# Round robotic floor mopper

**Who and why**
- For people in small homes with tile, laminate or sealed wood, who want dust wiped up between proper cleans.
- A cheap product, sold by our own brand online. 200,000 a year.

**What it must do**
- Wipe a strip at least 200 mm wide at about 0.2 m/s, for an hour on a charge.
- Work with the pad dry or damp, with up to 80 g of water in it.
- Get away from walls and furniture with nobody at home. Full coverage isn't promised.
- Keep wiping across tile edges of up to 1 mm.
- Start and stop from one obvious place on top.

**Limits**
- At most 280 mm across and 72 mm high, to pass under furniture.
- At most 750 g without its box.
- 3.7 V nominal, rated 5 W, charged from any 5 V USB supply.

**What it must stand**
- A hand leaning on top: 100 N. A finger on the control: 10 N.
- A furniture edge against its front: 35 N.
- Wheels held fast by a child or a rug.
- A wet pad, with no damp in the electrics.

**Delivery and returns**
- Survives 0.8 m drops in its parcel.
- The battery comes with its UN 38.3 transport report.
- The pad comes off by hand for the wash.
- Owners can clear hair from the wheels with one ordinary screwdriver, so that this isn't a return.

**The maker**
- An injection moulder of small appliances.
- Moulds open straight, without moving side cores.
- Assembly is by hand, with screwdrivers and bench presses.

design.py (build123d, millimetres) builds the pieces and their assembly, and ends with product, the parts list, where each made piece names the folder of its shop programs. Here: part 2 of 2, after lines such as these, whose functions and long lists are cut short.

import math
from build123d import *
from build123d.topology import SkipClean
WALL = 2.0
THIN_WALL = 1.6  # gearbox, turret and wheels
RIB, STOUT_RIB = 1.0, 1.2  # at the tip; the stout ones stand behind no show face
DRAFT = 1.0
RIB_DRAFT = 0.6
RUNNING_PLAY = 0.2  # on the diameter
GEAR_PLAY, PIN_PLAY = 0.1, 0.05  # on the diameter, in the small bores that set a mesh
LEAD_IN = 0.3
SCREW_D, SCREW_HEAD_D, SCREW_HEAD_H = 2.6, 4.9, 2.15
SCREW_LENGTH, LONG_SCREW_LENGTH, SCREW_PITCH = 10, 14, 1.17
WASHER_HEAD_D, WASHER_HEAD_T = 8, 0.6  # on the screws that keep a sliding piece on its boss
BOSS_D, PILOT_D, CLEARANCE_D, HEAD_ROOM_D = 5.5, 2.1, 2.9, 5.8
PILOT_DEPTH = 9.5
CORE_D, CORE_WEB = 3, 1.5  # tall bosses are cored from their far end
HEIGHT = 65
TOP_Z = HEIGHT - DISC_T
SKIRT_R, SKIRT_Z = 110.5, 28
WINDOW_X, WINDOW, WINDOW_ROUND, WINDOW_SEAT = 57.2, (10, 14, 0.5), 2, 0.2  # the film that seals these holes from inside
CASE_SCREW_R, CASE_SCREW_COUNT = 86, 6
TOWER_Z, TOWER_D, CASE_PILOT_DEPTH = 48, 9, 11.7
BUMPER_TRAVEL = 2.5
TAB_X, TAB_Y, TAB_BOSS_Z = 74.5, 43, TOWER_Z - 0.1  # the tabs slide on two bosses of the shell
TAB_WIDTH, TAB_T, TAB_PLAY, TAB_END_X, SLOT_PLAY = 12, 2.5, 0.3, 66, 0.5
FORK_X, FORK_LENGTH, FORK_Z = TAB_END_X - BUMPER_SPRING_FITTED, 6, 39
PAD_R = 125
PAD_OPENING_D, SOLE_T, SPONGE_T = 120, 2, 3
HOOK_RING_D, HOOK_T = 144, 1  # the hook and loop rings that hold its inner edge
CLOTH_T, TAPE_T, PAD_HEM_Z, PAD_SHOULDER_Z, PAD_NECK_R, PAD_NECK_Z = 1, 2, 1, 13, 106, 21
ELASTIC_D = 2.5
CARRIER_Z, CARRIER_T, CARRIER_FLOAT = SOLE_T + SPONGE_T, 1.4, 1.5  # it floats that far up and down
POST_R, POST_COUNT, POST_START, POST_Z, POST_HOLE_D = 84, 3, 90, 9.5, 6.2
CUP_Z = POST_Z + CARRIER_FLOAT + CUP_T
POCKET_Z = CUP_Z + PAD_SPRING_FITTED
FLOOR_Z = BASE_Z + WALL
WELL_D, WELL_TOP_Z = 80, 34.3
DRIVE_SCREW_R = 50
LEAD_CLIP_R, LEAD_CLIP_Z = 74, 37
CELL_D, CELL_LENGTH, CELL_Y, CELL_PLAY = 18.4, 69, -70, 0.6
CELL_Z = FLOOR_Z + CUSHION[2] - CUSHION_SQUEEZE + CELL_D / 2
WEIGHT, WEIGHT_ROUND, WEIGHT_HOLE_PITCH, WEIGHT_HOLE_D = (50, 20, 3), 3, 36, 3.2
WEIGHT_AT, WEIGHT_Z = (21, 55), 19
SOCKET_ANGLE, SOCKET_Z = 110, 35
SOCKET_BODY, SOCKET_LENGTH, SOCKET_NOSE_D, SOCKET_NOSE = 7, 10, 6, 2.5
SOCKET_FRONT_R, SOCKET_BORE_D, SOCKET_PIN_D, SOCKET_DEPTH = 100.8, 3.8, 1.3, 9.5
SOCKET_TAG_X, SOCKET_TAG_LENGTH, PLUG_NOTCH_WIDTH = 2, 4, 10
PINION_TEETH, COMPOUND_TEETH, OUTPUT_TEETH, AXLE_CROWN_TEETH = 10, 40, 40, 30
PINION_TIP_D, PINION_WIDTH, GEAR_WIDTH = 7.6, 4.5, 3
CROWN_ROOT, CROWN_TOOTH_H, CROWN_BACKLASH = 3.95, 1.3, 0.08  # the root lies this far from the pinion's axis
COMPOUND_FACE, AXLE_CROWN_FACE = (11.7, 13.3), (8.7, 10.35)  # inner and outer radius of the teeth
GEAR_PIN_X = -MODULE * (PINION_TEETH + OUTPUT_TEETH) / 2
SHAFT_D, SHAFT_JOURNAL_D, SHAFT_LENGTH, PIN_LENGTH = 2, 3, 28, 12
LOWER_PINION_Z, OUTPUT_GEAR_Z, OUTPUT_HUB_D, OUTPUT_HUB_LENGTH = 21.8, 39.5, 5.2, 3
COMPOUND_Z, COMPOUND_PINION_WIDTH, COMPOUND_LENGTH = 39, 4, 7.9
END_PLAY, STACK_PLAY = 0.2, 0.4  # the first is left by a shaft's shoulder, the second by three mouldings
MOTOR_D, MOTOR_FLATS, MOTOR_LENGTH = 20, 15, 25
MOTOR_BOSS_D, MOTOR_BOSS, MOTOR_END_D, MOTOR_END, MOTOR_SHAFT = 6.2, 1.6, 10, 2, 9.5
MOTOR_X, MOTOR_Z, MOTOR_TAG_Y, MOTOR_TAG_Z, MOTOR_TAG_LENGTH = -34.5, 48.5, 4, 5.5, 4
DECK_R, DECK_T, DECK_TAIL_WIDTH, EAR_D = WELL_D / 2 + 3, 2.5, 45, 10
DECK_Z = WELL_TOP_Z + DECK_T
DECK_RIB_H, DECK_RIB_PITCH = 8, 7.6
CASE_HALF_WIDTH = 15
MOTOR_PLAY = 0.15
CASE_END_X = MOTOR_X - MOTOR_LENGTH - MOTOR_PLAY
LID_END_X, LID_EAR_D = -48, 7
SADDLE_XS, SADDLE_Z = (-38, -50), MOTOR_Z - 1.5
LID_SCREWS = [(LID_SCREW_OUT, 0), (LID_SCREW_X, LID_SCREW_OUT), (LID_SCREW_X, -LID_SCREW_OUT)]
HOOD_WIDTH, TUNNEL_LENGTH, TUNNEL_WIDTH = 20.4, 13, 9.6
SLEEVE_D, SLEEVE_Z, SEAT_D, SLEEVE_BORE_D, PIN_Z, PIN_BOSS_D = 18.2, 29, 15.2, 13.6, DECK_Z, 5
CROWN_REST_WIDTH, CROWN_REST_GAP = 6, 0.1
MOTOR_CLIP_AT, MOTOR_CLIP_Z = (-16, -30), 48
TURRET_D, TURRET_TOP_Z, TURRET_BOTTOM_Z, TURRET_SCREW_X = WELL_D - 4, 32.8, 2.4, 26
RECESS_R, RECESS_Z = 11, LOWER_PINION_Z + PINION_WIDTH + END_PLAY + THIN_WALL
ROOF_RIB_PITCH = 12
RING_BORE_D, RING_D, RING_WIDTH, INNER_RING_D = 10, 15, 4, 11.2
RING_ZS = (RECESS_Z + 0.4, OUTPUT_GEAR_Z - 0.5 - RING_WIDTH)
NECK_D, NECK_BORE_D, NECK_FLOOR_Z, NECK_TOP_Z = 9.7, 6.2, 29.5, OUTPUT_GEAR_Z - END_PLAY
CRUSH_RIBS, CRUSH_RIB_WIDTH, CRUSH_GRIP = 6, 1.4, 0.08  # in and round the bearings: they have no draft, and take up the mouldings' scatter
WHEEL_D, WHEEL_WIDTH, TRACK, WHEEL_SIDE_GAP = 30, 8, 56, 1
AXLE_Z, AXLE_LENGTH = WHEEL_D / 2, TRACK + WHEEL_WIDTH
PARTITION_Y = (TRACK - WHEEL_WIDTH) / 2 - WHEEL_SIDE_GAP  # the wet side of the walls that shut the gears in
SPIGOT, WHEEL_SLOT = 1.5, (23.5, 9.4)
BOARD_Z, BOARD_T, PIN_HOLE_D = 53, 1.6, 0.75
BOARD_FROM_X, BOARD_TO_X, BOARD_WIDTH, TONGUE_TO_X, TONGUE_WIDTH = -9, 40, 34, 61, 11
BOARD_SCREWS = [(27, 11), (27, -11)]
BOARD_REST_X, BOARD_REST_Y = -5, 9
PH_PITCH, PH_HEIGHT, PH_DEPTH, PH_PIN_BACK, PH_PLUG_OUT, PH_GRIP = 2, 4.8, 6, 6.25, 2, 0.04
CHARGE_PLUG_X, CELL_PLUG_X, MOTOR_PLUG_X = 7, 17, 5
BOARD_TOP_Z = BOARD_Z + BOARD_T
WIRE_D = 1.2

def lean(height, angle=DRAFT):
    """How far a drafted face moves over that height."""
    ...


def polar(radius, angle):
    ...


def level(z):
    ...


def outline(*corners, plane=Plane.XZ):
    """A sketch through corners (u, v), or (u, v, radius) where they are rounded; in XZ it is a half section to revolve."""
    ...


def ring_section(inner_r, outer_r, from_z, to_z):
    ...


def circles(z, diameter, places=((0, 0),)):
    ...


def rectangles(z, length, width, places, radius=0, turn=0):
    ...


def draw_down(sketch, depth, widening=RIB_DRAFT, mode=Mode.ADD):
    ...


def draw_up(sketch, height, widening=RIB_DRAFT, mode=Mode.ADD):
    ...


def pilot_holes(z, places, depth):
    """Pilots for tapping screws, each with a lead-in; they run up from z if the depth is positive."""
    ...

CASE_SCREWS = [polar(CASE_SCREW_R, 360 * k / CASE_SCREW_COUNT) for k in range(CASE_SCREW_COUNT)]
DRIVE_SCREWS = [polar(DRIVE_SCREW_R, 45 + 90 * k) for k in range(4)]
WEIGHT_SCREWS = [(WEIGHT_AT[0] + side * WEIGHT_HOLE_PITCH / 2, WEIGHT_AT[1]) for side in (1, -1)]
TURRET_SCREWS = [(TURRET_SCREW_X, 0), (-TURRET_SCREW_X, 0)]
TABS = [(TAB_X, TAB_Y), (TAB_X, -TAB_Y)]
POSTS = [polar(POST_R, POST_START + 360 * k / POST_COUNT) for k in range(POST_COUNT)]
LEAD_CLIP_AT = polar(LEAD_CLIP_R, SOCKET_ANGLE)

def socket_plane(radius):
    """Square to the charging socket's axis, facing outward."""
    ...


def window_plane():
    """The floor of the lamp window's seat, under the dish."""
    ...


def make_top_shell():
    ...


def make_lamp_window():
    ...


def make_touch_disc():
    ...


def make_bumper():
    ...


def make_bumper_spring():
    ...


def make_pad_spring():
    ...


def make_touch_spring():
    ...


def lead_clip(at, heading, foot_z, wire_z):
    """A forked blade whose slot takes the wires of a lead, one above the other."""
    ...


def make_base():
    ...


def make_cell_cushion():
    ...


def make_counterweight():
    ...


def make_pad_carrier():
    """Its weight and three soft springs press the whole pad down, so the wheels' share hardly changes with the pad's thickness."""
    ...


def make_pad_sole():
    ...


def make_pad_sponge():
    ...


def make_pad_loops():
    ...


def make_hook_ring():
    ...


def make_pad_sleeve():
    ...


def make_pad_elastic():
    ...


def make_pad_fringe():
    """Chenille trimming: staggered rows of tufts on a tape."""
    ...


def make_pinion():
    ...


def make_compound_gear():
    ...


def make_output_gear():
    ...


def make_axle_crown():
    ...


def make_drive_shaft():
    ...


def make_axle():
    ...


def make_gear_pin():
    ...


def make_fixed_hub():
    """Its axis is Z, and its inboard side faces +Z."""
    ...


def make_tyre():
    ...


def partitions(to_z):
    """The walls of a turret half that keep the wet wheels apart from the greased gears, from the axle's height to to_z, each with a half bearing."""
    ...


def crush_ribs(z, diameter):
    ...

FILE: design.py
def make_turret():
    outer_r, taper = TURRET_D / 2, lean(TURRET_TOP_Z - AXLE_Z)
    ceiling_z, under_z = TURRET_TOP_Z - THIN_WALL, RECESS_Z - THIN_WALL
    neck_r, rib_r, bore_r = NECK_D / 2, (RING_BORE_D + CRUSH_GRIP) / 2, (SHAFT_JOURNAL_D + GEAR_PLAY) / 2
    with BuildPart() as turret:
        # Straight ribs on the neck, which is pressed into both bearings up to its shoulder
        extrude(crush_ribs(RING_ZS[0], NECK_D), NECK_TOP_Z - RING_ZS[0])
        revolve(outline((0, RING_ZS[0]), (rib_r, RING_ZS[0]), (rib_r, NECK_TOP_Z - LEAD_IN), (neck_r - 0.1, NECK_TOP_Z), (0, NECK_TOP_Z)), Axis.Z, mode=Mode.INTERSECT)
        # Skirt, roof and sunk neck
        revolve(outline(
            (outer_r, AXLE_Z), (outer_r - taper, TURRET_TOP_Z, 2), (RECESS_R + 0.2, TURRET_TOP_Z, 1), (RECESS_R, RECESS_Z, 0.5),
            (INNER_RING_D / 2 + LEAD_IN, RECESS_Z), (INNER_RING_D / 2, RING_ZS[0]), (neck_r + lean(NECK_TOP_Z - RING_ZS[0], RIB_DRAFT), RING_ZS[0]), (neck_r, NECK_TOP_Z),
            (NECK_BORE_D / 2 + 0.1, NECK_TOP_Z), (NECK_BORE_D / 2, NECK_FLOOR_Z, 0.5), (bore_r, NECK_FLOOR_Z), (bore_r, under_z + LEAD_IN), (bore_r + LEAD_IN, under_z),
            (RECESS_R + THIN_WALL - 0.1, under_z, 1), (RECESS_R + THIN_WALL + 0.1, ceiling_z, 0.5), (outer_r - taper - THIN_WALL, ceiling_z, 0.5), (outer_r - THIN_WALL, AXLE_Z)), Axis.Z)
        partitions(ceiling_z + 0.3)
        # Ribs that lead the robot's weight from the neck to those walls
        with BuildSketch(level(under_z + 1)) as ribs:
            with GridLocations(ROOF_RIB_PITCH, 0, 2, 1):
                Rectangle(STOUT_RIB, 2 * PARTITION_Y - THIN_WALL)
            Circle(RECESS_R + THIN_WALL / 2, mode=Mode.SUBTRACT)
        draw_up(ribs.sketch, ceiling_z - under_z - 0.7)
        draw_up(circles(AXLE_Z - SPIGOT, BOSS_D, TURRET_SCREWS), ceiling_z - AXLE_Z + SPIGOT)
        pilot_holes(AXLE_Z - SPIGOT, TURRET_SCREWS, PILOT_DEPTH)
        core_z = AXLE_Z - SPIGOT + PILOT_DEPTH + CORE_WEB
        draw_up(circles(core_z, CORE_D, TURRET_SCREWS), TURRET_TOP_Z - core_z, mode=Mode.SUBTRACT)
    return turret.part


TURRET_SCREW_Z = AXLE_Z - SPIGOT - THIN_WALL


def wheel_slots():
    return rectangles(TURRET_BOTTOM_Z, *WHEEL_SLOT, [(0, side * TRACK / 2) for side in (1, -1)], 1)


def make_turret_cover():
    outer_r, taper, floor_z = TURRET_D / 2, lean(AXLE_Z - TURRET_BOTTOM_Z), TURRET_BOTTOM_Z + THIN_WALL
    with BuildPart() as cover:
        revolve(outline((0, TURRET_BOTTOM_Z), (outer_r - taper, TURRET_BOTTOM_Z, 2), (outer_r, AXLE_Z), (outer_r - THIN_WALL, AXLE_Z),
                        (outer_r - taper - THIN_WALL, floor_z, 0.5), (0, floor_z)), Axis.Z)
        partitions(floor_z - 0.3)
        # Towers that take the turret's bosses and sink the screws
        draw_down(circles(AXLE_Z, TOWER_D, TURRET_SCREWS), AXLE_Z - floor_z)
        draw_up(circles(AXLE_Z - SPIGOT, BOSS_D + RUNNING_PLAY, TURRET_SCREWS), SPIGOT, 5, Mode.SUBTRACT)
        draw_down(circles(TURRET_SCREW_Z, HEAD_ROOM_D, TURRET_SCREWS), TURRET_SCREW_Z - TURRET_BOTTOM_Z, mode=Mode.SUBTRACT)
        extrude(circles(TURRET_SCREW_Z, CLEARANCE_D, TURRET_SCREWS), THIN_WALL, mode=Mode.SUBTRACT)
        draw_up(wheel_slots(), THIN_WALL, DRAFT, Mode.SUBTRACT)
    return cover.part


def make_bearing_inner_ring():
    with BuildPart() as ring:
        revolve(ring_section(RING_BORE_D / 2, INNER_RING_D / 2, 0, RING_WIDTH), Axis.Z)
    return ring.part


def make_bearing_outer_ring():
    with BuildPart() as ring:  # with its balls, and its shields sunk in both faces
        revolve(ring_section(INNER_RING_D / 2 + 0.02, RING_D / 2, 0, RING_WIDTH), Axis.Z)
        for z, way in ((0, 1), (RING_WIDTH, -1)):
            extrude(circles(z, SLEEVE_BORE_D), 0.2 * way, mode=Mode.SUBTRACT)
    return ring.part


# ---------------------------------------------------------------- gearbox

def case_outline(z, grown, end_x):
    """The gear case seen from above: round at its nose, square behind the motor."""
    half = CASE_HALF_WIDTH + grown
    with BuildSketch(level(z)) as plan:
        with BuildLine():
            Polyline((0, half), (end_x - grown, half), (end_x - grown, -half), (0, -half))
            ThreePointArc((0, -half), (half, 0), (0, half))
        make_face()
    return plan.sketch


def motor_section(x, play=0.0):
    """The can of a size 130 motor, across X."""
    with BuildSketch(Plane.YZ.offset(x)) as can:
        with Locations((0, MOTOR_Z)):
            Circle(MOTOR_D / 2 + play)
            Rectangle(2 * MOTOR_D, MOTOR_FLATS, mode=Mode.INTERSECT)
    return can.sketch


def round_notch(x, diameter, length):
    """A half-round notch on the motor's axis."""
    with Locations((x, 0, MOTOR_Z)):
        Cylinder(diameter / 2, length, rotation=(0, 90, 0), mode=Mode.SUBTRACT)


def make_gearbox_base():
    wall_h = MOTOR_Z - DECK_Z
    with BuildPart() as box:
        # Deck that roofs the wheel well
        tail_x = CASE_END_X - 2 * THIN_WALL
        with BuildSketch(level(WELL_TOP_Z)):
            Circle(DECK_R)
            with Locations((tail_x / 2, 0)):
                RectangleRounded(-tail_x, DECK_TAIL_WIDTH, 3)
            for angle in (45, 135):
                SlotCenterToCenter(2 * DRIVE_SCREW_R, EAR_D, rotation=angle)
            with Locations(*DRIVE_SCREWS):
                Circle(CLEARANCE_D / 2, mode=Mode.SUBTRACT)
        extrude(amount=DECK_T)
        pilot_r = WELL_D / 2 - RUNNING_PLAY / 2
        revolve(outline((pilot_r, WELL_TOP_Z), (pilot_r - 0.05, WELL_TOP_Z - 1.1), (pilot_r - 0.4, WELL_TOP_Z - 1.5), (pilot_r - 1.3, WELL_TOP_Z - 1.5), (pilot_r - 1.4, WELL_TOP_Z)), Axis.Z)
        # Case wall, and two ribs from it to each ear
        with BuildSketch(level(DECK_Z + DECK_RIB_H)) as ribs:
            with PolarLocations((DRIVE_SCREW_R + CASE_HALF_WIDTH) / 2, len(DRIVE_SCREWS), start_angle=45), GridLocations(0, DECK_RIB_PITCH, 1, 2):
                Rectangle(DRIVE_SCREW_R - CASE_HALF_WIDTH, STOUT_RIB)
        draw_down(ribs.sketch, DECK_RIB_H)
        draw_down(case_outline(MOTOR_Z, THIN_WALL, CASE_END_X), wall_h)
        draw_down(case_outline(MOTOR_Z, 0, CASE_END_X), wall_h, -RIB_DRAFT, Mode.SUBTRACT)
        # Sleeve with a ribbed seat at each end for the turret's bearings; the shoulder between them carries the robot
        rib_r, shoulder_r, under_z, top_z = (RING_D - CRUSH_GRIP) / 2, SLEEVE_BORE_D / 2, RING_ZS[0] + RING_WIDTH, RING_ZS[1] + RING_WIDTH
        draw_up(circles(SLEEVE_Z, SLEEVE_D), WELL_TOP_Z - SLEEVE_Z, DRAFT)
        draw_down(circles(top_z, SLEEVE_D), top_z - DECK_Z, DRAFT)
        draw_down(circles(under_z, SEAT_D), under_z - SLEEVE_Z, DRAFT, Mode.SUBTRACT)
        draw_up(circles(RING_ZS[1], SEAT_D), RING_WIDTH, DRAFT, Mode.SUBTRACT)
        extrude(crush_ribs(SLEEVE_Z, SEAT_D), top_z - SLEEVE_Z)
        revolve(outline((0, SLEEVE_Z), (rib_r + LEAD_IN, SLEEVE_Z), (rib_r, SLEEVE_Z + LEAD_IN), (rib_r, under_z), (shoulder_r, under_z), (shoulder_r, RING_ZS[1]),
                        (rib_r, RING_ZS[1]), (rib_r, top_z - LEAD_IN), (rib_r + LEAD_IN, top_z), (0, top_z)), Axis.Z, mode=Mode.SUBTRACT)
        # Bulkhead and motor saddles
        across = 2 * CASE_HALF_WIDTH + THIN_WALL
        draw_down(rectangles(MOTOR_Z, STOUT_RIB, across, [(MOTOR_X + MOTOR_PLAY + STOUT_RIB / 2, 0)]), wall_h)
        draw_down(rectangles(SADDLE_Z, STOUT_RIB, across, [(x, 0) for x in SADDLE_XS]), SADDLE_Z - DECK_Z)
        extrude(motor_section(MOTOR_X - 1, 0.05), MOTOR_LENGTH - 2, dir=(-1, 0, 0), mode=Mode.SUBTRACT)
        round_notch(MOTOR_X + 1, MOTOR_BOSS_D + 0.1, 3)
        round_notch(CASE_END_X - 1, MOTOR_END_D + RUNNING_PLAY, 4)
        # Seat of the gear pin
        pin_at = [(GEAR_PIN_X, 0)]
        draw_down(circles(COMPOUND_Z, PIN_BOSS_D, pin_at), COMPOUND_Z - DECK_Z, DRAFT)
        extrude(circles(PIN_Z, SHAFT_D + PIN_PLAY, pin_at), COMPOUND_Z - PIN_Z, mode=Mode.SUBTRACT)
        # Rest under the compound gear's rim, so that the motor's pinion can't tip it out of mesh
        rest_z = COMPOUND_Z + COMPOUND_PINION_WIDTH - CROWN_REST_GAP
        draw_down(rectangles(rest_z, STOUT_RIB, CROWN_REST_WIDTH, [(GEAR_PIN_X - sum(COMPOUND_FACE) / 2, 0)]), rest_z - DECK_Z)
        # Bosses for the lid and the board, and the clip for the motor's lead
        draw_down(circles(MOTOR_Z, BOSS_D, LID_SCREWS), wall_h)
        pilot_holes(MOTOR_Z, LID_SCREWS, -wall_h)
        draw_down(circles(BOARD_Z, BOSS_D, BOARD_SCREWS), BOARD_Z - DECK_Z)
        pilot_holes(BOARD_Z, BOARD_SCREWS, -PILOT_DEPTH)
        core_z = BOARD_Z - PILOT_DEPTH - CORE_WEB
        draw_down(circles(core_z, CORE_D, BOARD_SCREWS), core_z - WELL_TOP_Z, mode=Mode.SUBTRACT)
        lead_clip(MOTOR_CLIP_AT, 0, DECK_Z, MOTOR_CLIP_Z)
    return box.part


LID_TOP_Z = MOTOR_Z + THIN_WALL
HOOD_Z, TUNNEL_Z = MOTOR_Z + MOTOR_FLATS / 2, MOTOR_Z + PINION_TIP_D / 2 + 0.9
HOOD_AT, TUNNEL_AT = [(MOTOR_X + MOTOR_PLAY - MOTOR_LENGTH / 2, 0)], [(MOTOR_X + 4, 0)]


def hood_rooms(mode):
    """The hollows in the lid over the motor and its pinion."""
    draw_down(rectangles(HOOD_Z, MOTOR_LENGTH, HOOD_WIDTH, HOOD_AT), HOOD_Z - MOTOR_Z, DRAFT, mode)
    draw_down(rectangles(TUNNEL_Z, TUNNEL_LENGTH, TUNNEL_WIDTH, TUNNEL_AT), TUNNEL_Z - MOTOR_Z, DRAFT, mode)


def make_gearbox_lid():
    shafts = [(0, 0), (GEAR_PIN_X, 0)]
    boss_z = COMPOUND_Z + COMPOUND_LENGTH + STACK_PLAY
    with BuildPart() as lid:
        with BuildSketch(level(MOTOR_Z)):
            add(case_outline(0, THIN_WALL, LID_END_X + THIN_WALL))
            with Locations(*LID_SCREWS):
                Circle(LID_EAR_D / 2)
                Circle(CLEARANCE_D / 2, mode=Mode.SUBTRACT)
        extrude(amount=THIN_WALL)
        # Hoods over the motor and its pinion; the motor's end stays open to the air
        hood_length = MOTOR_X + MOTOR_PLAY + THIN_WALL - LID_END_X - 0.3
        draw_down(rectangles(HOOD_Z + THIN_WALL, hood_length, HOOD_WIDTH + 2 * THIN_WALL, [(LID_END_X + 0.3 + hood_length / 2, 0)], 1), HOOD_Z - MOTOR_Z, DRAFT)
        draw_down(rectangles(TUNNEL_Z + THIN_WALL, TUNNEL_LENGTH + 2 * THIN_WALL, TUNNEL_WIDTH + 2 * THIN_WALL, TUNNEL_AT, 1), TUNNEL_Z - MOTOR_Z, DRAFT)
        hood_rooms(Mode.SUBTRACT)
        # Lip that centres it in the case
        with BuildSketch(level(MOTOR_Z)):
            add(case_outline(0, -0.15, MOTOR_X))
            add(case_outline(0, -0.15 - RIB, MOTOR_X), mode=Mode.SUBTRACT)
            split(bisect_by=Plane.YZ.offset(MOTOR_X + 3), keep=Keep.TOP)
        extrude(amount=-1.2)
        # Bearings of the drive shaft and the gear pin
        draw_up(circles(boss_z, PIN_BOSS_D, shafts), MOTOR_Z - boss_z, DRAFT)
        extrude(circles(boss_z, SHAFT_D + GEAR_PLAY, shafts[:1]), LID_TOP_Z - boss_z, mode=Mode.SUBTRACT)
        extrude(circles(boss_z, SHAFT_D + PIN_PLAY, shafts[1:]), LID_TOP_Z - RIB - boss_z, mode=Mode.SUBTRACT)
        # Rests for the board
        draw_down(rectangles(BOARD_Z, 5, STOUT_RIB, [(BOARD_REST_X, side * BOARD_REST_Y) for side in (1, -1)]), BOARD_Z - LID_TOP_Z, DRAFT)
    return lid.part


# ---------------------------------------------------------------- electrics and fasteners

def make_motor():
    """Size 130 can; its axis is Z, its front face z = 0, and its tags lie toward +Y."""
    with BuildPart() as motor:
        with BuildSketch():
            Circle(MOTOR_D / 2)
            Rectangle(2 * MOTOR_D, MOTOR_FLATS, mode=Mode.INTERSECT)
        extrude(amount=-MOTOR_LENGTH)
        extrude(circles(0, MOTOR_BOSS_D), MOTOR_BOSS)
        extrude(circles(-MOTOR_LENGTH, MOTOR_END_D), -MOTOR_END)
        extrude(rectangles(-MOTOR_LENGTH, 1.8, 0.4, [(side * MOTOR_TAG_Y, MOTOR_TAG_Z) for side in (1, -1)]), -MOTOR_TAG_LENGTH)
        extrude(circles(-MOTOR_LENGTH, SHAFT_D + 0.06), MOTOR_LENGTH + MOTOR_BOSS, mode=Mode.SUBTRACT)
    return motor.part


def make_motor_rotor():
    with BuildPart() as rotor:
        extrude(circles(0.1 - MOTOR_LENGTH, SHAFT_D), MOTOR_LENGTH - 0.1 + MOTOR_SHAFT)
        chamfer(rotor.edges().sort_by(Axis.Z)[-1], 0.2)
    return rotor.part


def make_motor_capacitor():
    """A ceramic disc whose leads are bent out along Y."""
    with BuildPart() as capacitor:
        with Locations((-2, 0, 0)):
            Cylinder(2, 2)
        fillet(capacitor.edges().filter_by(GeomType.CIRCLE), 0.8)
        with Locations((-0.8, 0, 0)):
            Cylinder(0.25, 2 * MOTOR_TAG_Y + 1, rotation=(90, 0, 0))
    return capacitor.part


def make_cell():
    with BuildPart() as cell:  # 18650 in a sleeve, with its protection board under the cap
        Cylinder(CELL_D / 2, CELL_LENGTH)
        fillet(cell.edges().filter_by(GeomType.CIRCLE), 1)
    return cell.part


def make_charging_socket():
    """Its mouth faces +Z; z = 0 is the front of its square body."""
    with BuildPart() as socket:
        extrude(rectangles(0, SOCKET_BODY, SOCKET_BODY, [(0, 0)]), -SOCKET_LENGTH)
        extrude(circles(0, SOCKET_NOSE_D), SOCKET_NOSE)
        extrude(circles(SOCKET_NOSE, SOCKET_BORE_D), -SOCKET_DEPTH, mode=Mode.SUBTRACT)
        extrude(circles(SOCKET_NOSE - SOCKET_DEPTH, SOCKET_PIN_D), SOCKET_DEPTH - 1.5)
        extrude(rectangles(-SOCKET_LENGTH, 0.4, 2, [(side * SOCKET_TAG_X, 0) for side in (1, 0, -1)]), -SOCKET_TAG_LENGTH)
    return socket.part


def ph_pins(x, ways):
    return [x + PH_PITCH * (k - (ways - 1) / 2) for k in range(ways)]


def ph_width(ways):
    return PH_PITCH * ways + 1.9


def ph_mouth(width):
    """The pocket and keyway that take a JST PH plug."""
    extrude(rectangles(0.5, width - 1.1, PH_DEPTH - 1, [(0, (PH_DEPTH - 1) / 2)]), PH_HEIGHT - 1.1, mode=Mode.SUBTRACT)
    extrude(rectangles(PH_HEIGHT - 0.6, 1.2, 3, [(0, 1.5)]), 0.6, mode=Mode.SUBTRACT)


def ph_socket(ways):
    """JST PH side-entry header; its mouth is at y = 0 and faces -Y."""
    width = ph_width(ways)
    with BuildPart() as header:
        extrude(rectangles(0, width, PH_DEPTH, [(0, PH_DEPTH / 2)]), PH_HEIGHT)
        ph_mouth(width)
        extrude(rectangles(-BOARD_T - 1, 0.5, 0.5, [(x, PH_PIN_BACK - 0.05) for x in ph_pins(0, ways)]), BOARD_T + 3.5)
    return header.part


def ph_plug(ways):
    """JST PH housing with its key, as it sits in the header."""
    width = ph_width(ways)
    with BuildPart() as plug:
        extrude(rectangles(0.5, width - 1.1 + PH_GRIP, PH_DEPTH - 1, [(0, (PH_DEPTH - 1) / 2)]), PH_HEIGHT - 1.1)
        extrude(rectangles(PH_HEIGHT - 0.6, 1, 2.8, [(0, 1.4)]), 0.5)
        extrude(rectangles(0.2, width - 0.1, PH_PLUG_OUT, [(0, -PH_PLUG_OUT / 2)]), PH_HEIGHT - 0.3)
    return plug.part


def make_control_board():
    half, tongue, pin_y = BOARD_WIDTH / 2, TONGUE_WIDTH / 2, BOARD_WIDTH / 2 - PH_PIN_BACK
    pins = [(x, pin_y) for x in ph_pins(CHARGE_PLUG_X, 3)] + [(x, -pin_y) for x in ph_pins(CELL_PLUG_X, 3) + ph_pins(MOTOR_PLUG_X, 2)]
    with BuildPart() as board:
        extrude(outline((BOARD_FROM_X, -half, 2), (BOARD_TO_X, -half, 2), (BOARD_TO_X, -tongue, 2), (TONGUE_TO_X, -tongue, 2),
                        (TONGUE_TO_X, tongue, 2), (BOARD_TO_X, tongue, 2), (BOARD_TO_X, half, 2), (BOARD_FROM_X, half, 2), plane=Plane.XY), BOARD_T)
        extrude(circles(0, CLEARANCE_D, BOARD_SCREWS), BOARD_T, mode=Mode.SUBTRACT)
        extrude(circles(0, PIN_HOLE_D, [*pins, (0, 0)]), BOARD_T, mode=Mode.SUBTRACT)
    return board.part


def tapping_screw(length, washer_head=False):
    """Pan head with a cross recess; z = 0 is under the head."""
    head_r, shank_r = SCREW_HEAD_D / 2, SCREW_D / 2
    with BuildPart() as screw:
        revolve(outline((0, -length), (0.25, -length), (shank_r, 0.8 * SCREW_D - length), (shank_r, 0), (head_r, 0), (head_r, SCREW_HEAD_H, 1), (0, SCREW_HEAD_H)), Axis.Z)
        if washer_head:
            extrude(circles(0, WASHER_HEAD_D), WASHER_HEAD_T)
        for turn in (0, 90):
            extrude(rectangles(SCREW_HEAD_H, 2.6, 0.6, [(0, 0)], turn=turn), -1.2, mode=Mode.SUBTRACT)
    return screw.part


if __name__ == "__main__":
    screw, long_screw, washer_screw = tapping_screw(SCREW_LENGTH), tapping_screw(LONG_SCREW_LENGTH), tapping_screw(SCREW_LENGTH, True)
    pinion, hub, tyre, weight = make_pinion(), make_fixed_hub(), make_tyre(), make_counterweight()
    bumper_spring, pad_spring = make_bumper_spring(), make_pad_spring()
    socket_3, plug_3 = ph_socket(3), ph_plug(3)
    outer_ring, inner_ring = make_bearing_outer_ring(), make_bearing_inner_ring()
    HOME, UPSIDE_DOWN, ALONG_X = Location(), Rot(180, 0, 0), Rot(0, 90, 0)
    FACING_RIGHT, FACING_LEFT = Rot(90, 0, 0), Rot(-90, 0, 0)
    MOTOR_PLACE = Pos(MOTOR_X, 0, MOTOR_Z) * Location(Plane.YZ)
    CHARGE_PLUG = Pos(CHARGE_PLUG_X, BOARD_WIDTH / 2, BOARD_TOP_Z) * Rot(0, 0, 180)
    CELL_PLUG, MOTOR_PLUG = (Pos(x, -BOARD_WIDTH / 2, BOARD_TOP_Z) for x in (CELL_PLUG_X, MOTOR_PLUG_X))
    TAG_X = MOTOR_X - MOTOR_LENGTH - MOTOR_TAG_LENGTH

    assembly = Compound(children=[
        HOME * make_base(),  # Base-1
        HOME * make_top_shell(),  # Top shell-1
        Pos(0, 0, TOP_Z) * make_touch_disc(),  # Touch disc-1
        Location(window_plane().offset(-WINDOW[2])) * make_lamp_window(),  # Lamp window-1
        HOME * make_bumper(),  # Bumper-1
        *[Pos(FORK_X, y, TOWER_Z + TAB_T / 2) * ALONG_X * bumper_spring for _, y in TABS],  # Bumper spring
        HOME * make_pad_carrier(),  # Pad carrier-1

        *[Pos(x, y, CUP_Z) * pad_spring for x, y in POSTS],  # Pad spring
        Pos(0, 0, CARRIER_Z - HOOK_T) * make_hook_ring(),  # Hook ring-1
        HOME * make_pad_sole(),  # Pad sole-1
        Pos(0, 0, SOLE_T) * make_pad_loops(),  # Pad loops-1
        Pos(0, 0, SOLE_T) * make_pad_sponge(),  # Pad sponge-1
        HOME * make_pad_sleeve(),  # Pad sleeve-1
        HOME * make_pad_fringe(),  # Pad fringe-1
        Pos(0, 0, PAD_NECK_Z + ELASTIC_D / 2 - 0.3) * make_pad_elastic(),  # Pad elastic-1
        Pos(0, CELL_Y, CELL_Z) * ALONG_X * make_cell(),  # Cell-1
        Pos(0, CELL_Y, FLOOR_Z) * make_cell_cushion(),  # Cell cushion-1
        *[Pos(*WEIGHT_AT, WEIGHT_Z + k * WEIGHT[2]) * weight for k in range(2)],  # Counterweight
        Pos(0, 0, SOCKET_Z) * Location(socket_plane(SOCKET_FRONT_R)) * make_charging_socket(),  # Charging socket-1
        HOME * make_gearbox_base(),  # Gearbox base-1
        HOME * make_gearbox_lid(),  # Gearbox lid-1
        MOTOR_PLACE * make_motor(),  # Motor-1
        MOTOR_PLACE * make_motor_rotor(),  # Motor rotor-1
        Pos(TAG_X + 1.5, 0, MOTOR_Z + MOTOR_TAG_Z + 0.45) * make_motor_capacitor(),  # Motor capacitor-1
        MOTOR_PLACE * Pos(0, 0, MOTOR_SHAFT - PINION_WIDTH) * Rot(0, 0, -90) * pinion,  # Pinion-1
        Pos(GEAR_PIN_X, 0, PIN_Z) * make_gear_pin(),  # Gear pin-1
        Pos(GEAR_PIN_X, 0, COMPOUND_Z) * make_compound_gear(),  # Compound gear-1
        Pos(0, 0, OUTPUT_GEAR_Z) * Rot(0, 0, 180 / OUTPUT_TEETH) * make_output_gear(),  # Output gear-1
        Pos(0, 0, LOWER_PINION_Z) * make_drive_shaft(),  # Drive shaft-1
        Pos(0, 0, LOWER_PINION_Z) * Rot(0, 0, 90) * pinion,  # Pinion-2
        HOME * make_turret(),  # Turret-1
        HOME * make_turret_cover(),  # Turret cover-1
        *[Pos(0, 0, z) * outer_ring for z in RING_ZS],  # Bearing outer ring
        *[Pos(0, 0, z) * inner_ring for z in RING_ZS],  # Bearing inner ring
        Pos(0, AXLE_LENGTH / 2, AXLE_Z) * FACING_RIGHT * make_axle(),  # Axle-1
        Pos(0, CROWN_ROOT, AXLE_Z) * FACING_RIGHT * make_axle_crown(),  # Axle crown-1
        *[Pos(0, side * TRACK / 2, AXLE_Z) * inboard * hub for side, inboard in ((-1, FACING_LEFT), (1, FACING_RIGHT))],  # Fixed hub
        *[Pos(0, side * TRACK / 2, AXLE_Z) * FACING_RIGHT * tyre for side in (-1, 1)],  # Tyre
        Pos(0, 0, BOARD_Z) * make_control_board(),  # Control board-1
        Pos(0, 0, BOARD_TOP_Z) * make_touch_spring(),  # Touch spring-1
        CHARGE_PLUG * socket_3,  # Charge header-1
        CHARGE_PLUG * plug_3,  # Charge plug-1
        MOTOR_PLUG * ph_socket(2),  # Motor header-1
        MOTOR_PLUG * ph_plug(2),  # Motor plug-1
        CELL_PLUG * socket_3,  # Cell header-1
        CELL_PLUG * plug_3,  # Cell plug-1
        *[Pos(x, y, TOWER_Z - WALL) * UPSIDE_DOWN * screw for x, y in CASE_SCREWS],  # Case screw
        *[Pos(x, y, DECK_Z) * screw for x, y in DRIVE_SCREWS],  # Drive screw
        *[Pos(x, y, LID_TOP_Z) * screw for x, y in LID_SCREWS],  # Lid screw
        *[Pos(x, y, BOARD_TOP_Z) * screw for x, y in BOARD_SCREWS],  # Board screw
        *[Pos(x, y, TURRET_SCREW_Z) * UPSIDE_DOWN * screw for x, y in TURRET_SCREWS],  # Turret screw
        *[Pos(x, y, WEIGHT_Z + 2 * WEIGHT[2]) * long_screw for x, y in WEIGHT_SCREWS],  # Weight screw
        *[Pos(x, y, TAB_BOSS_Z) * UPSIDE_DOWN * washer_screw for x, y in TABS],  # Bumper screw
        *[Pos(x, y, POST_Z) * UPSIDE_DOWN * washer_screw for x, y in POSTS],  # Carrier screw
    ])

    def copies(name, count):
        return [f"{name}-{k + 1}" for k in range(count)]

    def moulded(folder, material, finish):
        return {"folder": folder, "material": material, "finish": finish}

    def wire(colour, *points):
        return {"d": WIRE_D, "finish": f"{colour} plastic", "through": [["chassis", at, way] for at, way in points]}

    def wiping(wheels, heading=0):
        """Axle and drive shaft once the wheels have turned so far and the turret points that way."""
        return {"wheels": wheels, "shaft": heading - LAST_STAGE * wheels}

    UP, DOWN, AHEAD, BACK, LEFT, RIGHT = [0, 0, 1], [0, 0, -1], [1, 0, 0], [-1, 0, 0], [0, 1, 0], [0, -1, 0]
    WHITE, DARK, NATURAL = "white plastic", "#3c3c40 plastic", "#ece8dc plastic"
    MOTOR = "DC motor size 130 with knurled shaft, 3.7 V, 6000 rpm at 1.3 mNm"
    SCREW = {"bought": f"TAPPING {SCREW_D}x{SCREW_LENGTH}"}
    WASHER_SCREW = {"bought": f"washer-head tapping screw {SCREW_D} x {SCREW_LENGTH}, cross recess, stainless", "finish": "stainless steel", "grams": 0.8,
                    "threads": [{"male": True, "d": SCREW_D, "pitch": -SCREW_PITCH, "from": [0, 0, 0], "to": [0, 0, -SCREW_LENGTH]}]}
    PH_3_HEADER = {"bought": "JST S3B-PH-K socket, 2 A", "finish": NATURAL, "material": "PA6", "grams": 0.3}
    PH_3_PLUG = {"bought": "JST PHR-3 plug, 2 A", "finish": NATURAL, "material": "PA6", "grams": 0.1}
    BEARING = {"bought": "stainless ball bearing S6700ZZ, 10 x 15 x 4", "finish": "stainless steel"}
    LAST_STAGE = AXLE_CROWN_TEETH / PINION_TEETH
    PLUG_Y, PLUG_Z = BOARD_WIDTH / 2 + PH_PLUG_OUT, BOARD_TOP_Z + PH_HEIGHT / 2
    TAG_Z = MOTOR_Z + MOTOR_TAG_Z
    socket_place = Pos(0, 0, SOCKET_Z) * Location(socket_plane(SOCKET_FRONT_R))
    INWARD = [*polar(-1, SOCKET_ANGLE), 0]

    motor_lead = [wire(colour,
                       ([TAG_X, side * MOTOR_TAG_Y, TAG_Z], BACK), ([TAG_X - 8 - 2 * k, -14 + 4 * k, MOTOR_Z + 1 + 3 * k], RIGHT),
                       ([CASE_END_X, MOTOR_CLIP_AT[1], MOTOR_CLIP_Z + k * WIRE_D], AHEAD), ([*MOTOR_CLIP_AT, MOTOR_CLIP_Z + k * WIRE_D], AHEAD),
                       ([pin - 7, -PLUG_Y - 11 + 2 * k, PLUG_Z - 3], AHEAD), ([pin, -PLUG_Y, PLUG_Z], LEFT))
                  for k, (colour, side, pin) in enumerate(zip(("black", "red"), (-1, 1), reversed(ph_pins(MOTOR_PLUG_X, 2))))]
    cell_lead = [wire(colour,
                      ([CELL_LENGTH / 2, y, CELL_Z + CELL_D / 4], AHEAD), ([CELL_LENGTH / 2 + 7, y + 4, CELL_Z + 15], UP), ([pin + 12, y + 12, MOTOR_Z + 1], [-0.8, 0.5, 0.3]),
                      ([pin, -DECK_R + 5, PLUG_Z - 2], [0, 1, 0.2]), ([pin, -PLUG_Y, PLUG_Z], LEFT))
                 for colour, y, pin in zip(("red", "black", "white"), ph_pins(CELL_Y + CELL_D / 4, 3), ph_pins(CELL_PLUG_X, 3))]
    charge_lead = [wire(colour,
                        (list((socket_place * Pos(side * SOCKET_TAG_X, 0, -SOCKET_LENGTH - SOCKET_TAG_LENGTH)).position), INWARD),
                        ([*LEAD_CLIP_AT, LEAD_CLIP_Z + k * (WIRE_D + 0.1)], INWARD), ([pin - 6, PLUG_Y + 18, MOTOR_Z + 2 + k], [0.5, -0.8, 0.4]), ([pin, PLUG_Y, PLUG_Z], RIGHT))
                   for k, (colour, side, pin) in enumerate(zip(("red", "black", "yellow"), (-1, 0, 1), reversed(ph_pins(CHARGE_PLUG_X, 3))))]

    product = {
        "name": "K-777 round mopping robot",
        "yearly": 200000,
        "pieces": {
            "Base": moulded("base", "ABS", DARK),
            "Top shell": moulded("top_shell", "ABS", WHITE),
            "Touch disc": {"folder": "touch_disc", "material": "PC", "finish": "#262424 plastic"},
            "Lamp window": {"folder": "lamp_window", "material": "PC", "finish": "clear"},
            "Bumper": moulded("bumper", "ABS", WHITE),
            "Bumper spring": {"folder": "bumper_spring", "material": "stainless steel 304", "finish": "stainless steel"},
            "Pad carrier": moulded("pad_carrier", "ABS", WHITE),
            "Pad spring": {"folder": "pad_spring", "material": "stainless steel 304", "finish": "stainless steel"},
            "Hook ring": {"folder": "hook_ring", "material": "fabric", "finish": "#e9e7e8 fabric"},
            "Pad loops": {"folder": "pad_loops", "material": "fabric", "finish": "#e9e7e8 fabric"},
            "Pad sole": {"folder": "pad_sole", "material": "fabric", "finish": "#e9e7e8 fabric"},
            "Pad sponge": {"folder": "pad_sponge", "material": "foam", "finish": "white foam"},
            "Pad sleeve": {"folder": "pad_sleeve", "material": "fabric", "finish": "#e9e7e8 fabric"},
            "Pad fringe": {"bought": "chenille microfibre fringe trimming, 28 mm wide, by the metre", "material": "fabric", "finish": "#e9e7e8 fabric", "grams": 22},
            "Pad elastic": {"bought": "elastic cord 2.5 mm", "material": "rubber", "finish": "#e9e7e8 fabric", "grams": 3},
            "Cell": {"bought": "protected lithium-ion cell 18650, 3.7 V 1200 mAh, with protection board (2.5 A), leads and 10k NTC thermistor", "finish": "#2f6fc0 plastic", "grams": 38},
            "Cell cushion": {"folder": "cell_cushion", "material": "foam", "finish": "black foam"},
            "Counterweight": {"folder": "counterweight", "material": "steel DC01", "finish": "zinc steel"},
            "Charging socket": {"bought": "DC socket 3.5 x 1.35 with break contact, 5 V 1 A", "finish": "black plastic", "grams": 1},
            "Gearbox base": moulded("gearbox_base", "ABS", DARK),
            "Gearbox lid": moulded("gearbox_lid", "acetal (POM)", DARK),
            "Motor": {"bought": MOTOR, "finish": "zinc steel", "grams": 17},
            "Motor rotor": {"bought": MOTOR, "finish": "steel", "grams": 0.9},
            "Motor capacitor": {"bought": "ceramic disc capacitor 100 nF 50 V", "finish": "#c8802a plastic", "grams": 0.1},
            "Pinion": moulded("pinion", "acetal (POM)", WHITE),
            "Gear pin": {"bought": "ISO2338 2x12"},
            "Compound gear": moulded("compound_gear", "PA6", NATURAL),
            "Output gear": moulded("output_gear", "acetal (POM)", WHITE),
            "Drive shaft": {"folder": "drive_shaft", "material": "stainless steel 304", "finish": "stainless steel"},
            "Turret": moulded("turret", "acetal (POM)", DARK),
            "Turret cover": moulded("turret_cover", "ABS", DARK),
            "Bearing outer ring": {**BEARING, "grams": 1.3},
            "Bearing inner ring": {**BEARING, "grams": 0.6},
            "Axle": {"folder": "axle", "material": "stainless steel 304", "finish": "stainless steel"},
            "Axle crown": moulded("axle_crown", "acetal (POM)", WHITE),
            "Fixed hub": moulded("fixed_hub", "acetal (POM)", WHITE),
            "Tyre": moulded("tyre", "rubber NR", "#8a8c90 rubber"),
            "Control board": {"folder": "control_board", "material": "FR4", "finish": "green plastic"},
            "Touch spring": {"folder": "touch_spring", "material": "spring steel", "finish": "nickel"},
            "Charge header": PH_3_HEADER,
            "Charge plug": PH_3_PLUG,
            "Motor header": {"bought": "JST S2B-PH-K socket, 2 A", "finish": NATURAL, "material": "PA6", "grams": 0.2},
            "Motor plug": {"bought": "JST PHR-2 plug, 2 A", "finish": NATURAL, "material": "PA6", "grams": 0.1},
            "Cell header": PH_3_HEADER,
            "Cell plug": PH_3_PLUG,
            "Case screw": SCREW,
            "Drive screw": SCREW,
            "Lid screw": SCREW,
            "Board screw": SCREW,
            "Turret screw": {**SCREW, "finish": "stainless steel"},
            "Weight screw": {"bought": f"TAPPING {SCREW_D}x{LONG_SCREW_LENGTH}"},
            "Bumper screw": WASHER_SCREW,
            "Carrier screw": WASHER_SCREW,
        },
        "bodies": {
            "chassis": ["Base-1"],
            "bumper": ["Bumper-1"],
            "rotor": ["Motor rotor-1", "Pinion-1"],
            "compound gear": ["Compound gear-1"],
            "drive shaft": ["Drive shaft-1", "Output gear-1", "Pinion-2"],
            "turret": ["Turret-1", "Turret cover-1", *copies("Bearing inner ring", 2), *copies("Turret screw", 2)],
            "axle": ["Axle-1", "Axle crown-1", *copies("Fixed hub", 2), *copies("Tyre", 2)],
            "pad": ["Pad carrier-1", "Hook ring-1", "Pad sole-1", "Pad loops-1", "Pad sponge-1", "Pad sleeve-1", "Pad fringe-1", "Pad elastic-1"],
        },
        "joins": [
            ["Touch disc-1", "Top shell-1", "glue"],
            ["Lamp window-1", "Top shell-1", "glue"],
            ["Cell cushion-1", "Base-1", "glue"],
            ["Hook ring-1", "Pad carrier-1", "glue"],  # its hooks hold Pad loops-1, which peels off for washing
            ["Pad loops-1", "Pad sole-1", "sew"],
            ["Pad sponge-1", "Pad sole-1", "glue"],
            ["Pad sole-1", "Pad sleeve-1", "sew"],
            ["Pad fringe-1", "Pad sleeve-1", "sew"],
            ["Pad elastic-1", "Pad sleeve-1", "sew"],
            ["Pinion-1", "Motor rotor-1", "press"],
            ["Output gear-1", "Drive shaft-1", "press"],
            ["Pinion-2", "Drive shaft-1", "press"],
            *[[ring, "Gearbox base-1", "press"] for ring in copies("Bearing outer ring", 2)],
            *[[ring, "Turret-1", "press"] for ring in copies("Bearing inner ring", 2)],  # the drive shaft's two gears shut the turret in as well
            ["Axle crown-1", "Axle-1", "press"],
            *[[wheel, "Axle-1", "press"] for wheel in copies("Fixed hub", 2)],
            *[[tread, wheel, "snap"] for tread, wheel in zip(copies("Tyre", 2), copies("Fixed hub", 2))],
            ["Motor capacitor-1", "Motor-1", "solder"],
            ["Touch spring-1", "Control board-1", "solder"],
            *[[f"{lead} header-1", "Control board-1", "solder"] for lead in ("Charge", "Motor", "Cell")],
            *[[f"{lead} plug-1", f"{lead} header-1", "press"] for lead in ("Charge", "Motor", "Cell")],  # plugs hold by friction and pull out by hand
        ],
        # The turret is a differential on the drive shaft: it points to shaft + swivel, and the wheels turn by a third of swivel.
        "joints": [
            {"name": "shaft", "type": "hinge", "on": "chassis", "moves": "drive shaft", "at": [0, 0, OUTPUT_GEAR_Z], "axis": UP},
            {"name": "swivel", "type": "hinge", "on": "drive shaft", "moves": "turret", "at": [0, 0, RECESS_Z], "axis": UP},
            {"name": "wheels", "type": "hinge", "on": "turret", "moves": "axle", "at": [0, 0, AXLE_Z], "axis": LEFT},
            {"name": "compound", "type": "hinge", "on": "chassis", "moves": "compound gear", "at": [GEAR_PIN_X, 0, COMPOUND_Z], "axis": UP},
            {"name": "motor", "type": "hinge", "on": "chassis", "moves": "rotor", "at": [MOTOR_X, 0, MOTOR_Z], "axis": AHEAD},
            {"name": "bump", "type": "slide", "on": "chassis", "moves": "bumper", "at": [TAB_X, 0, TOWER_Z], "axis": BACK, "range": [0, BUMPER_TRAVEL]},
            # The floor holds the carrier up; it drops to the screws' heads when the robot is lifted
            {"name": "pad float", "type": "slide", "on": "chassis", "moves": "pad", "at": [0, 0, CUP_Z], "axis": UP, "range": [-CARRIER_FLOAT, CARRIER_FLOAT], "lifted": True},
        ],
        "stops": [
            {"joint": "bump", "at": 0, "between": ["Bumper-1", "Top shell-1"]},
            {"joint": "bump", "at": BUMPER_TRAVEL, "between": ["Bumper-1", "Base-1"]},
            {"joint": "pad float", "at": -CARRIER_FLOAT, "between": ["Pad carrier-1", "Carrier screw-1"]},
            {"joint": "pad float", "at": CARRIER_FLOAT, "between": ["Pad carrier-1", "Base-1"]},
        ],
        "couples": [
            {"follows": "swivel", "drive": "wheels", "ratio": LAST_STAGE, "between": ["Pinion-2", "Axle crown-1"]},
            {"follows": "compound", "drive": "shaft", "ratio": -OUTPUT_TEETH / PINION_TEETH, "between": ["Compound gear-1", "Output gear-1"]},
            {"follows": "motor", "drive": "compound", "ratio": -COMPOUND_TEETH / PINION_TEETH, "between": ["Pinion-1", "Compound gear-1"]},
        ],
        # The motor stalls at 4 mN m; it gives 0.7 running and 2 in a swivel, through 16:1 at 70%. Running, it pulls the pad with 1.4 N,
        # of which the right tyre takes 59%. The wheels carry 4.8 N, wet or dry, so it keeps its course down to a tyre friction of 0.35.
        "drives": [
            {"joint": "shaft", "by": ["Motor-1", "Motor rotor-1"], "rated": 0.008, "peak": 0.022, "speed": 2250},
        ],
        "tools": [{"on": "Pad sole-1", "at": [0, 0, 0], "payload_kg": 0.08}],  # the water in a wrung pad
        "rolls": {"along": AHEAD, "wheels": [["wheels", "Tyre-1"], ["wheels", "Tyre-2"]], "driven_by": "wheels"},
        "springs": [
            *[{"copy": f"Bumper spring-{k + 1}", "from": ["chassis", [FORK_X, y, TOWER_Z + TAB_T / 2]], "to": ["bumper", [TAB_END_X, y, TOWER_Z + TAB_T / 2]]} for k, (_, y) in enumerate(TABS)],
            *[{"copy": f"Pad spring-{k + 1}", "from": ["pad", [x, y, CUP_Z]], "to": ["chassis", [x, y, POCKET_Z]]} for k, (x, y) in enumerate(POSTS)],
        ],
        # 5 V rail: USB lead, charging socket, charge lead (plus, minus, break contact), J1, charger U1; 0.5 A.
        # 3.7 V rail: cell with its own protection board, cell lead (plus, minus, thermistor), BT1, resettable fuse F1.
        # It gives 0.45 A running, up to 1.05 A for the half second of a swivel, and 0.83 to 1.41 A into a stalled motor.
        # 2.8 V rail: filter R4 and C3, regulator U4; 2 mA for the touch chip U3 and the controller U2.
        # Motor: bridge Q3 to Q6 (4 A) with shunt R5, J2, motor lead. At an obstacle the turret swings part of the way, the current rises, and U2 reverses the motor.
        # U2 turns the bridge off at a second touch, after 3 s over 0.7 A both ways, and while a plug is in the socket.
        # Touch sensor: the touch spring on its pad, read by U3. There is no brake, encoder or fan.
        "cables": motor_lead + cell_lead + charge_lead,
        "order": [
            {"group": "motor", "steps": [
                {"put": ["Motor-1", "Motor rotor-1"]},
                {"put": ["Motor capacitor-1"], "from": UP, "travel": 10},
                {"put": ["Pinion-1"], "from": AHEAD, "travel": 10}]},
            {"group": "right wheel", "steps": [{"put": ["Fixed hub-1"]}, {"put": ["Tyre-1"], "from": RIGHT, "travel": 15}]},
            {"group": "left wheel", "steps": [{"put": ["Fixed hub-2"]}, {"put": ["Tyre-2"], "from": LEFT, "travel": 15}]},
            {"group": "axle", "steps": [
                {"put": ["Axle-1"]},
                {"put": ["Axle crown-1"], "from": RIGHT, "travel": 55},
                {"put": ["@right wheel"], "from": RIGHT, "travel": 15},
                {"put": ["@left wheel"], "from": LEFT, "travel": 15}]},
            {"group": "shaft", "steps": [{"put": ["Drive shaft-1"]}, {"put": ["Pinion-2"], "from": DOWN, "travel": 10}]},
            {"group": "drive", "steps": [
                {"put": ["Gearbox base-1"]},
                {"put": ["Bearing outer ring-1", "Bearing inner ring-1"], "from": DOWN, "travel": 10},
                {"put": ["Bearing outer ring-2", "Bearing inner ring-2"], "from": UP, "travel": 20},
                {"put": ["Turret-1"], "from": DOWN, "travel": 20},
                {"put": ["@shaft"], "from": DOWN, "travel": 40},
                {"put": ["Output gear-1"], "from": UP, "travel": 20},  # the turret is still open, and an anvil backs the shaft's lower end
                {"put": ["@axle"], "from": DOWN, "travel": 25},
                {"put": ["Turret cover-1"], "from": DOWN, "travel": 20},
                {"put": copies("Turret screw", 2), "from": DOWN, "travel": 20},
                {"put": ["Gear pin-1"], "from": UP, "travel": 20},
                {"put": ["Compound gear-1"], "from": UP, "travel": 20},
                {"put": ["@motor"], "from": UP, "travel": 20},
                {"put": ["Gearbox lid-1"], "from": UP, "travel": 20},
                {"put": copies("Lid screw", 3), "from": UP, "travel": 20}]},
            {"group": "board", "steps": [
                {"put": ["Control board-1"]},
                {"put": ["Charge header-1", "Motor header-1", "Cell header-1", "Touch spring-1"], "from": UP, "travel": 10}]},
            {"group": "bumper", "steps": [{"put": ["Bumper-1"]}, {"put": copies("Bumper spring", 2), "from": BACK, "travel": 20}]},
            {"group": "top", "steps": [
                {"put": ["Top shell-1"]},
                {"put": ["Touch disc-1"], "from": UP, "travel": 10},
                {"put": ["Lamp window-1"], "from": DOWN, "travel": 35},
                {"put": ["@bumper"], "from": DOWN, "travel": 35},
                {"put": copies("Bumper screw", 2), "from": DOWN, "travel": 35}]},
            {"group": "carrier", "steps": [{"put": ["Pad carrier-1"]}, {"put": ["Hook ring-1"], "from": DOWN, "travel": 10}]},
            {"group": "pad", "steps": [
                {"put": ["Pad sole-1"]},
                {"put": ["Pad loops-1"], "from": UP, "travel": 10},
                {"put": ["Pad sponge-1"], "from": UP, "travel": 10},
                {"put": ["Pad sleeve-1"], "from": UP, "travel": 10},
                {"put": ["Pad fringe-1"], "from": UP, "travel": 25},
                {"put": ["Pad elastic-1"], "from": UP, "travel": 10}]},
            {"put": ["Base-1"]},
            {"put": ["@drive"], "from": UP, "travel": 60},
            {"put": copies("Drive screw", 4), "from": UP, "travel": 30},
            {"put": ["Counterweight-1"], "from": UP, "travel": 45},
            {"put": ["Counterweight-2"], "from": UP, "travel": 45},
            {"put": copies("Weight screw", 2), "from": UP, "travel": 50},
            {"put": ["Charging socket-1"], "from": UP, "travel": 30},
            {"put": ["@board"], "from": UP, "travel": 15},
            {"put": copies("Board screw", 2), "from": UP, "travel": 20},
            {"put": ["Cell cushion-1"], "from": UP, "travel": 50},
            {"put": ["Cell-1"], "from": UP, "travel": 50},
            {"put": ["Charge plug-1"], "from": LEFT, "travel": 10},
            {"put": ["Motor plug-1", "Cell plug-1"], "from": RIGHT, "travel": 10},
            {"put": ["@top"], "from": UP, "travel": 40},
            {"put": copies("Case screw", CASE_SCREW_COUNT), "from": DOWN, "travel": 55},
            {"put": copies("Pad spring", POST_COUNT), "from": DOWN, "travel": 25},  # the robot lies on its back from here on
            {"put": ["@carrier"], "from": DOWN, "travel": 25},
            {"put": copies("Carrier screw", POST_COUNT), "from": DOWN, "travel": 20},
            {"put": ["@pad"], "from": DOWN, "travel": 30},  # its neck is stretched over the flange by hand
        ],
        "show": [
            {"move": wiping(900), "seconds": 1.2, "steady": True},
            {"move": {**wiping(1200), "pad float": CARRIER_FLOAT}, "seconds": 0.4, "steady": True},  # the pad rides over a tile's lip
            {"move": {**wiping(1500), "pad float": 0}, "seconds": 0.4, "steady": True},
            {"move": wiping(2700), "seconds": 1.6, "steady": True},
            {"move": {**wiping(2710), "bump": BUMPER_TRAVEL}, "seconds": 0.3},  # it meets a sofa's edge
            {"move": wiping(2710, heading=-30), "seconds": 0.6},
            {"move": {**wiping(2700, heading=-30), "bump": 0}, "seconds": 0.3},  # the controller reverses the motor
            {"move": wiping(1800, heading=-30), "seconds": 1.2, "steady": True},
        ],
        "spec": {
            "size": [2 * PAD_R, 2 * PAD_R, HEIGHT],
            "grams": 600,
            "volts": 3.7, "watts": 5, "run_hours": 1,
            "loads": [
                {"joint": "wheels", "newton_metres": 0.12},  # wheels held fast, until the controller cuts the motor
                {"on": "Bumper-1", "newtons": 35, "way": BACK, "at": [SKIRT_R, 0, SOCKET_Z]},  # a sofa's edge at 0.2 m/s; a flat wall meets the pad first
                {"on": "Touch disc-1", "newtons": 10, "way": DOWN, "at": [0, 0, HEIGHT]},  # a finger
                {"on": "Top shell-1", "newtons": 100, "way": DOWN, "at": [0, 0, TOP_Z]},  # a hand leaning on the disc, which lies flat on the shell
            ],
        },
    }
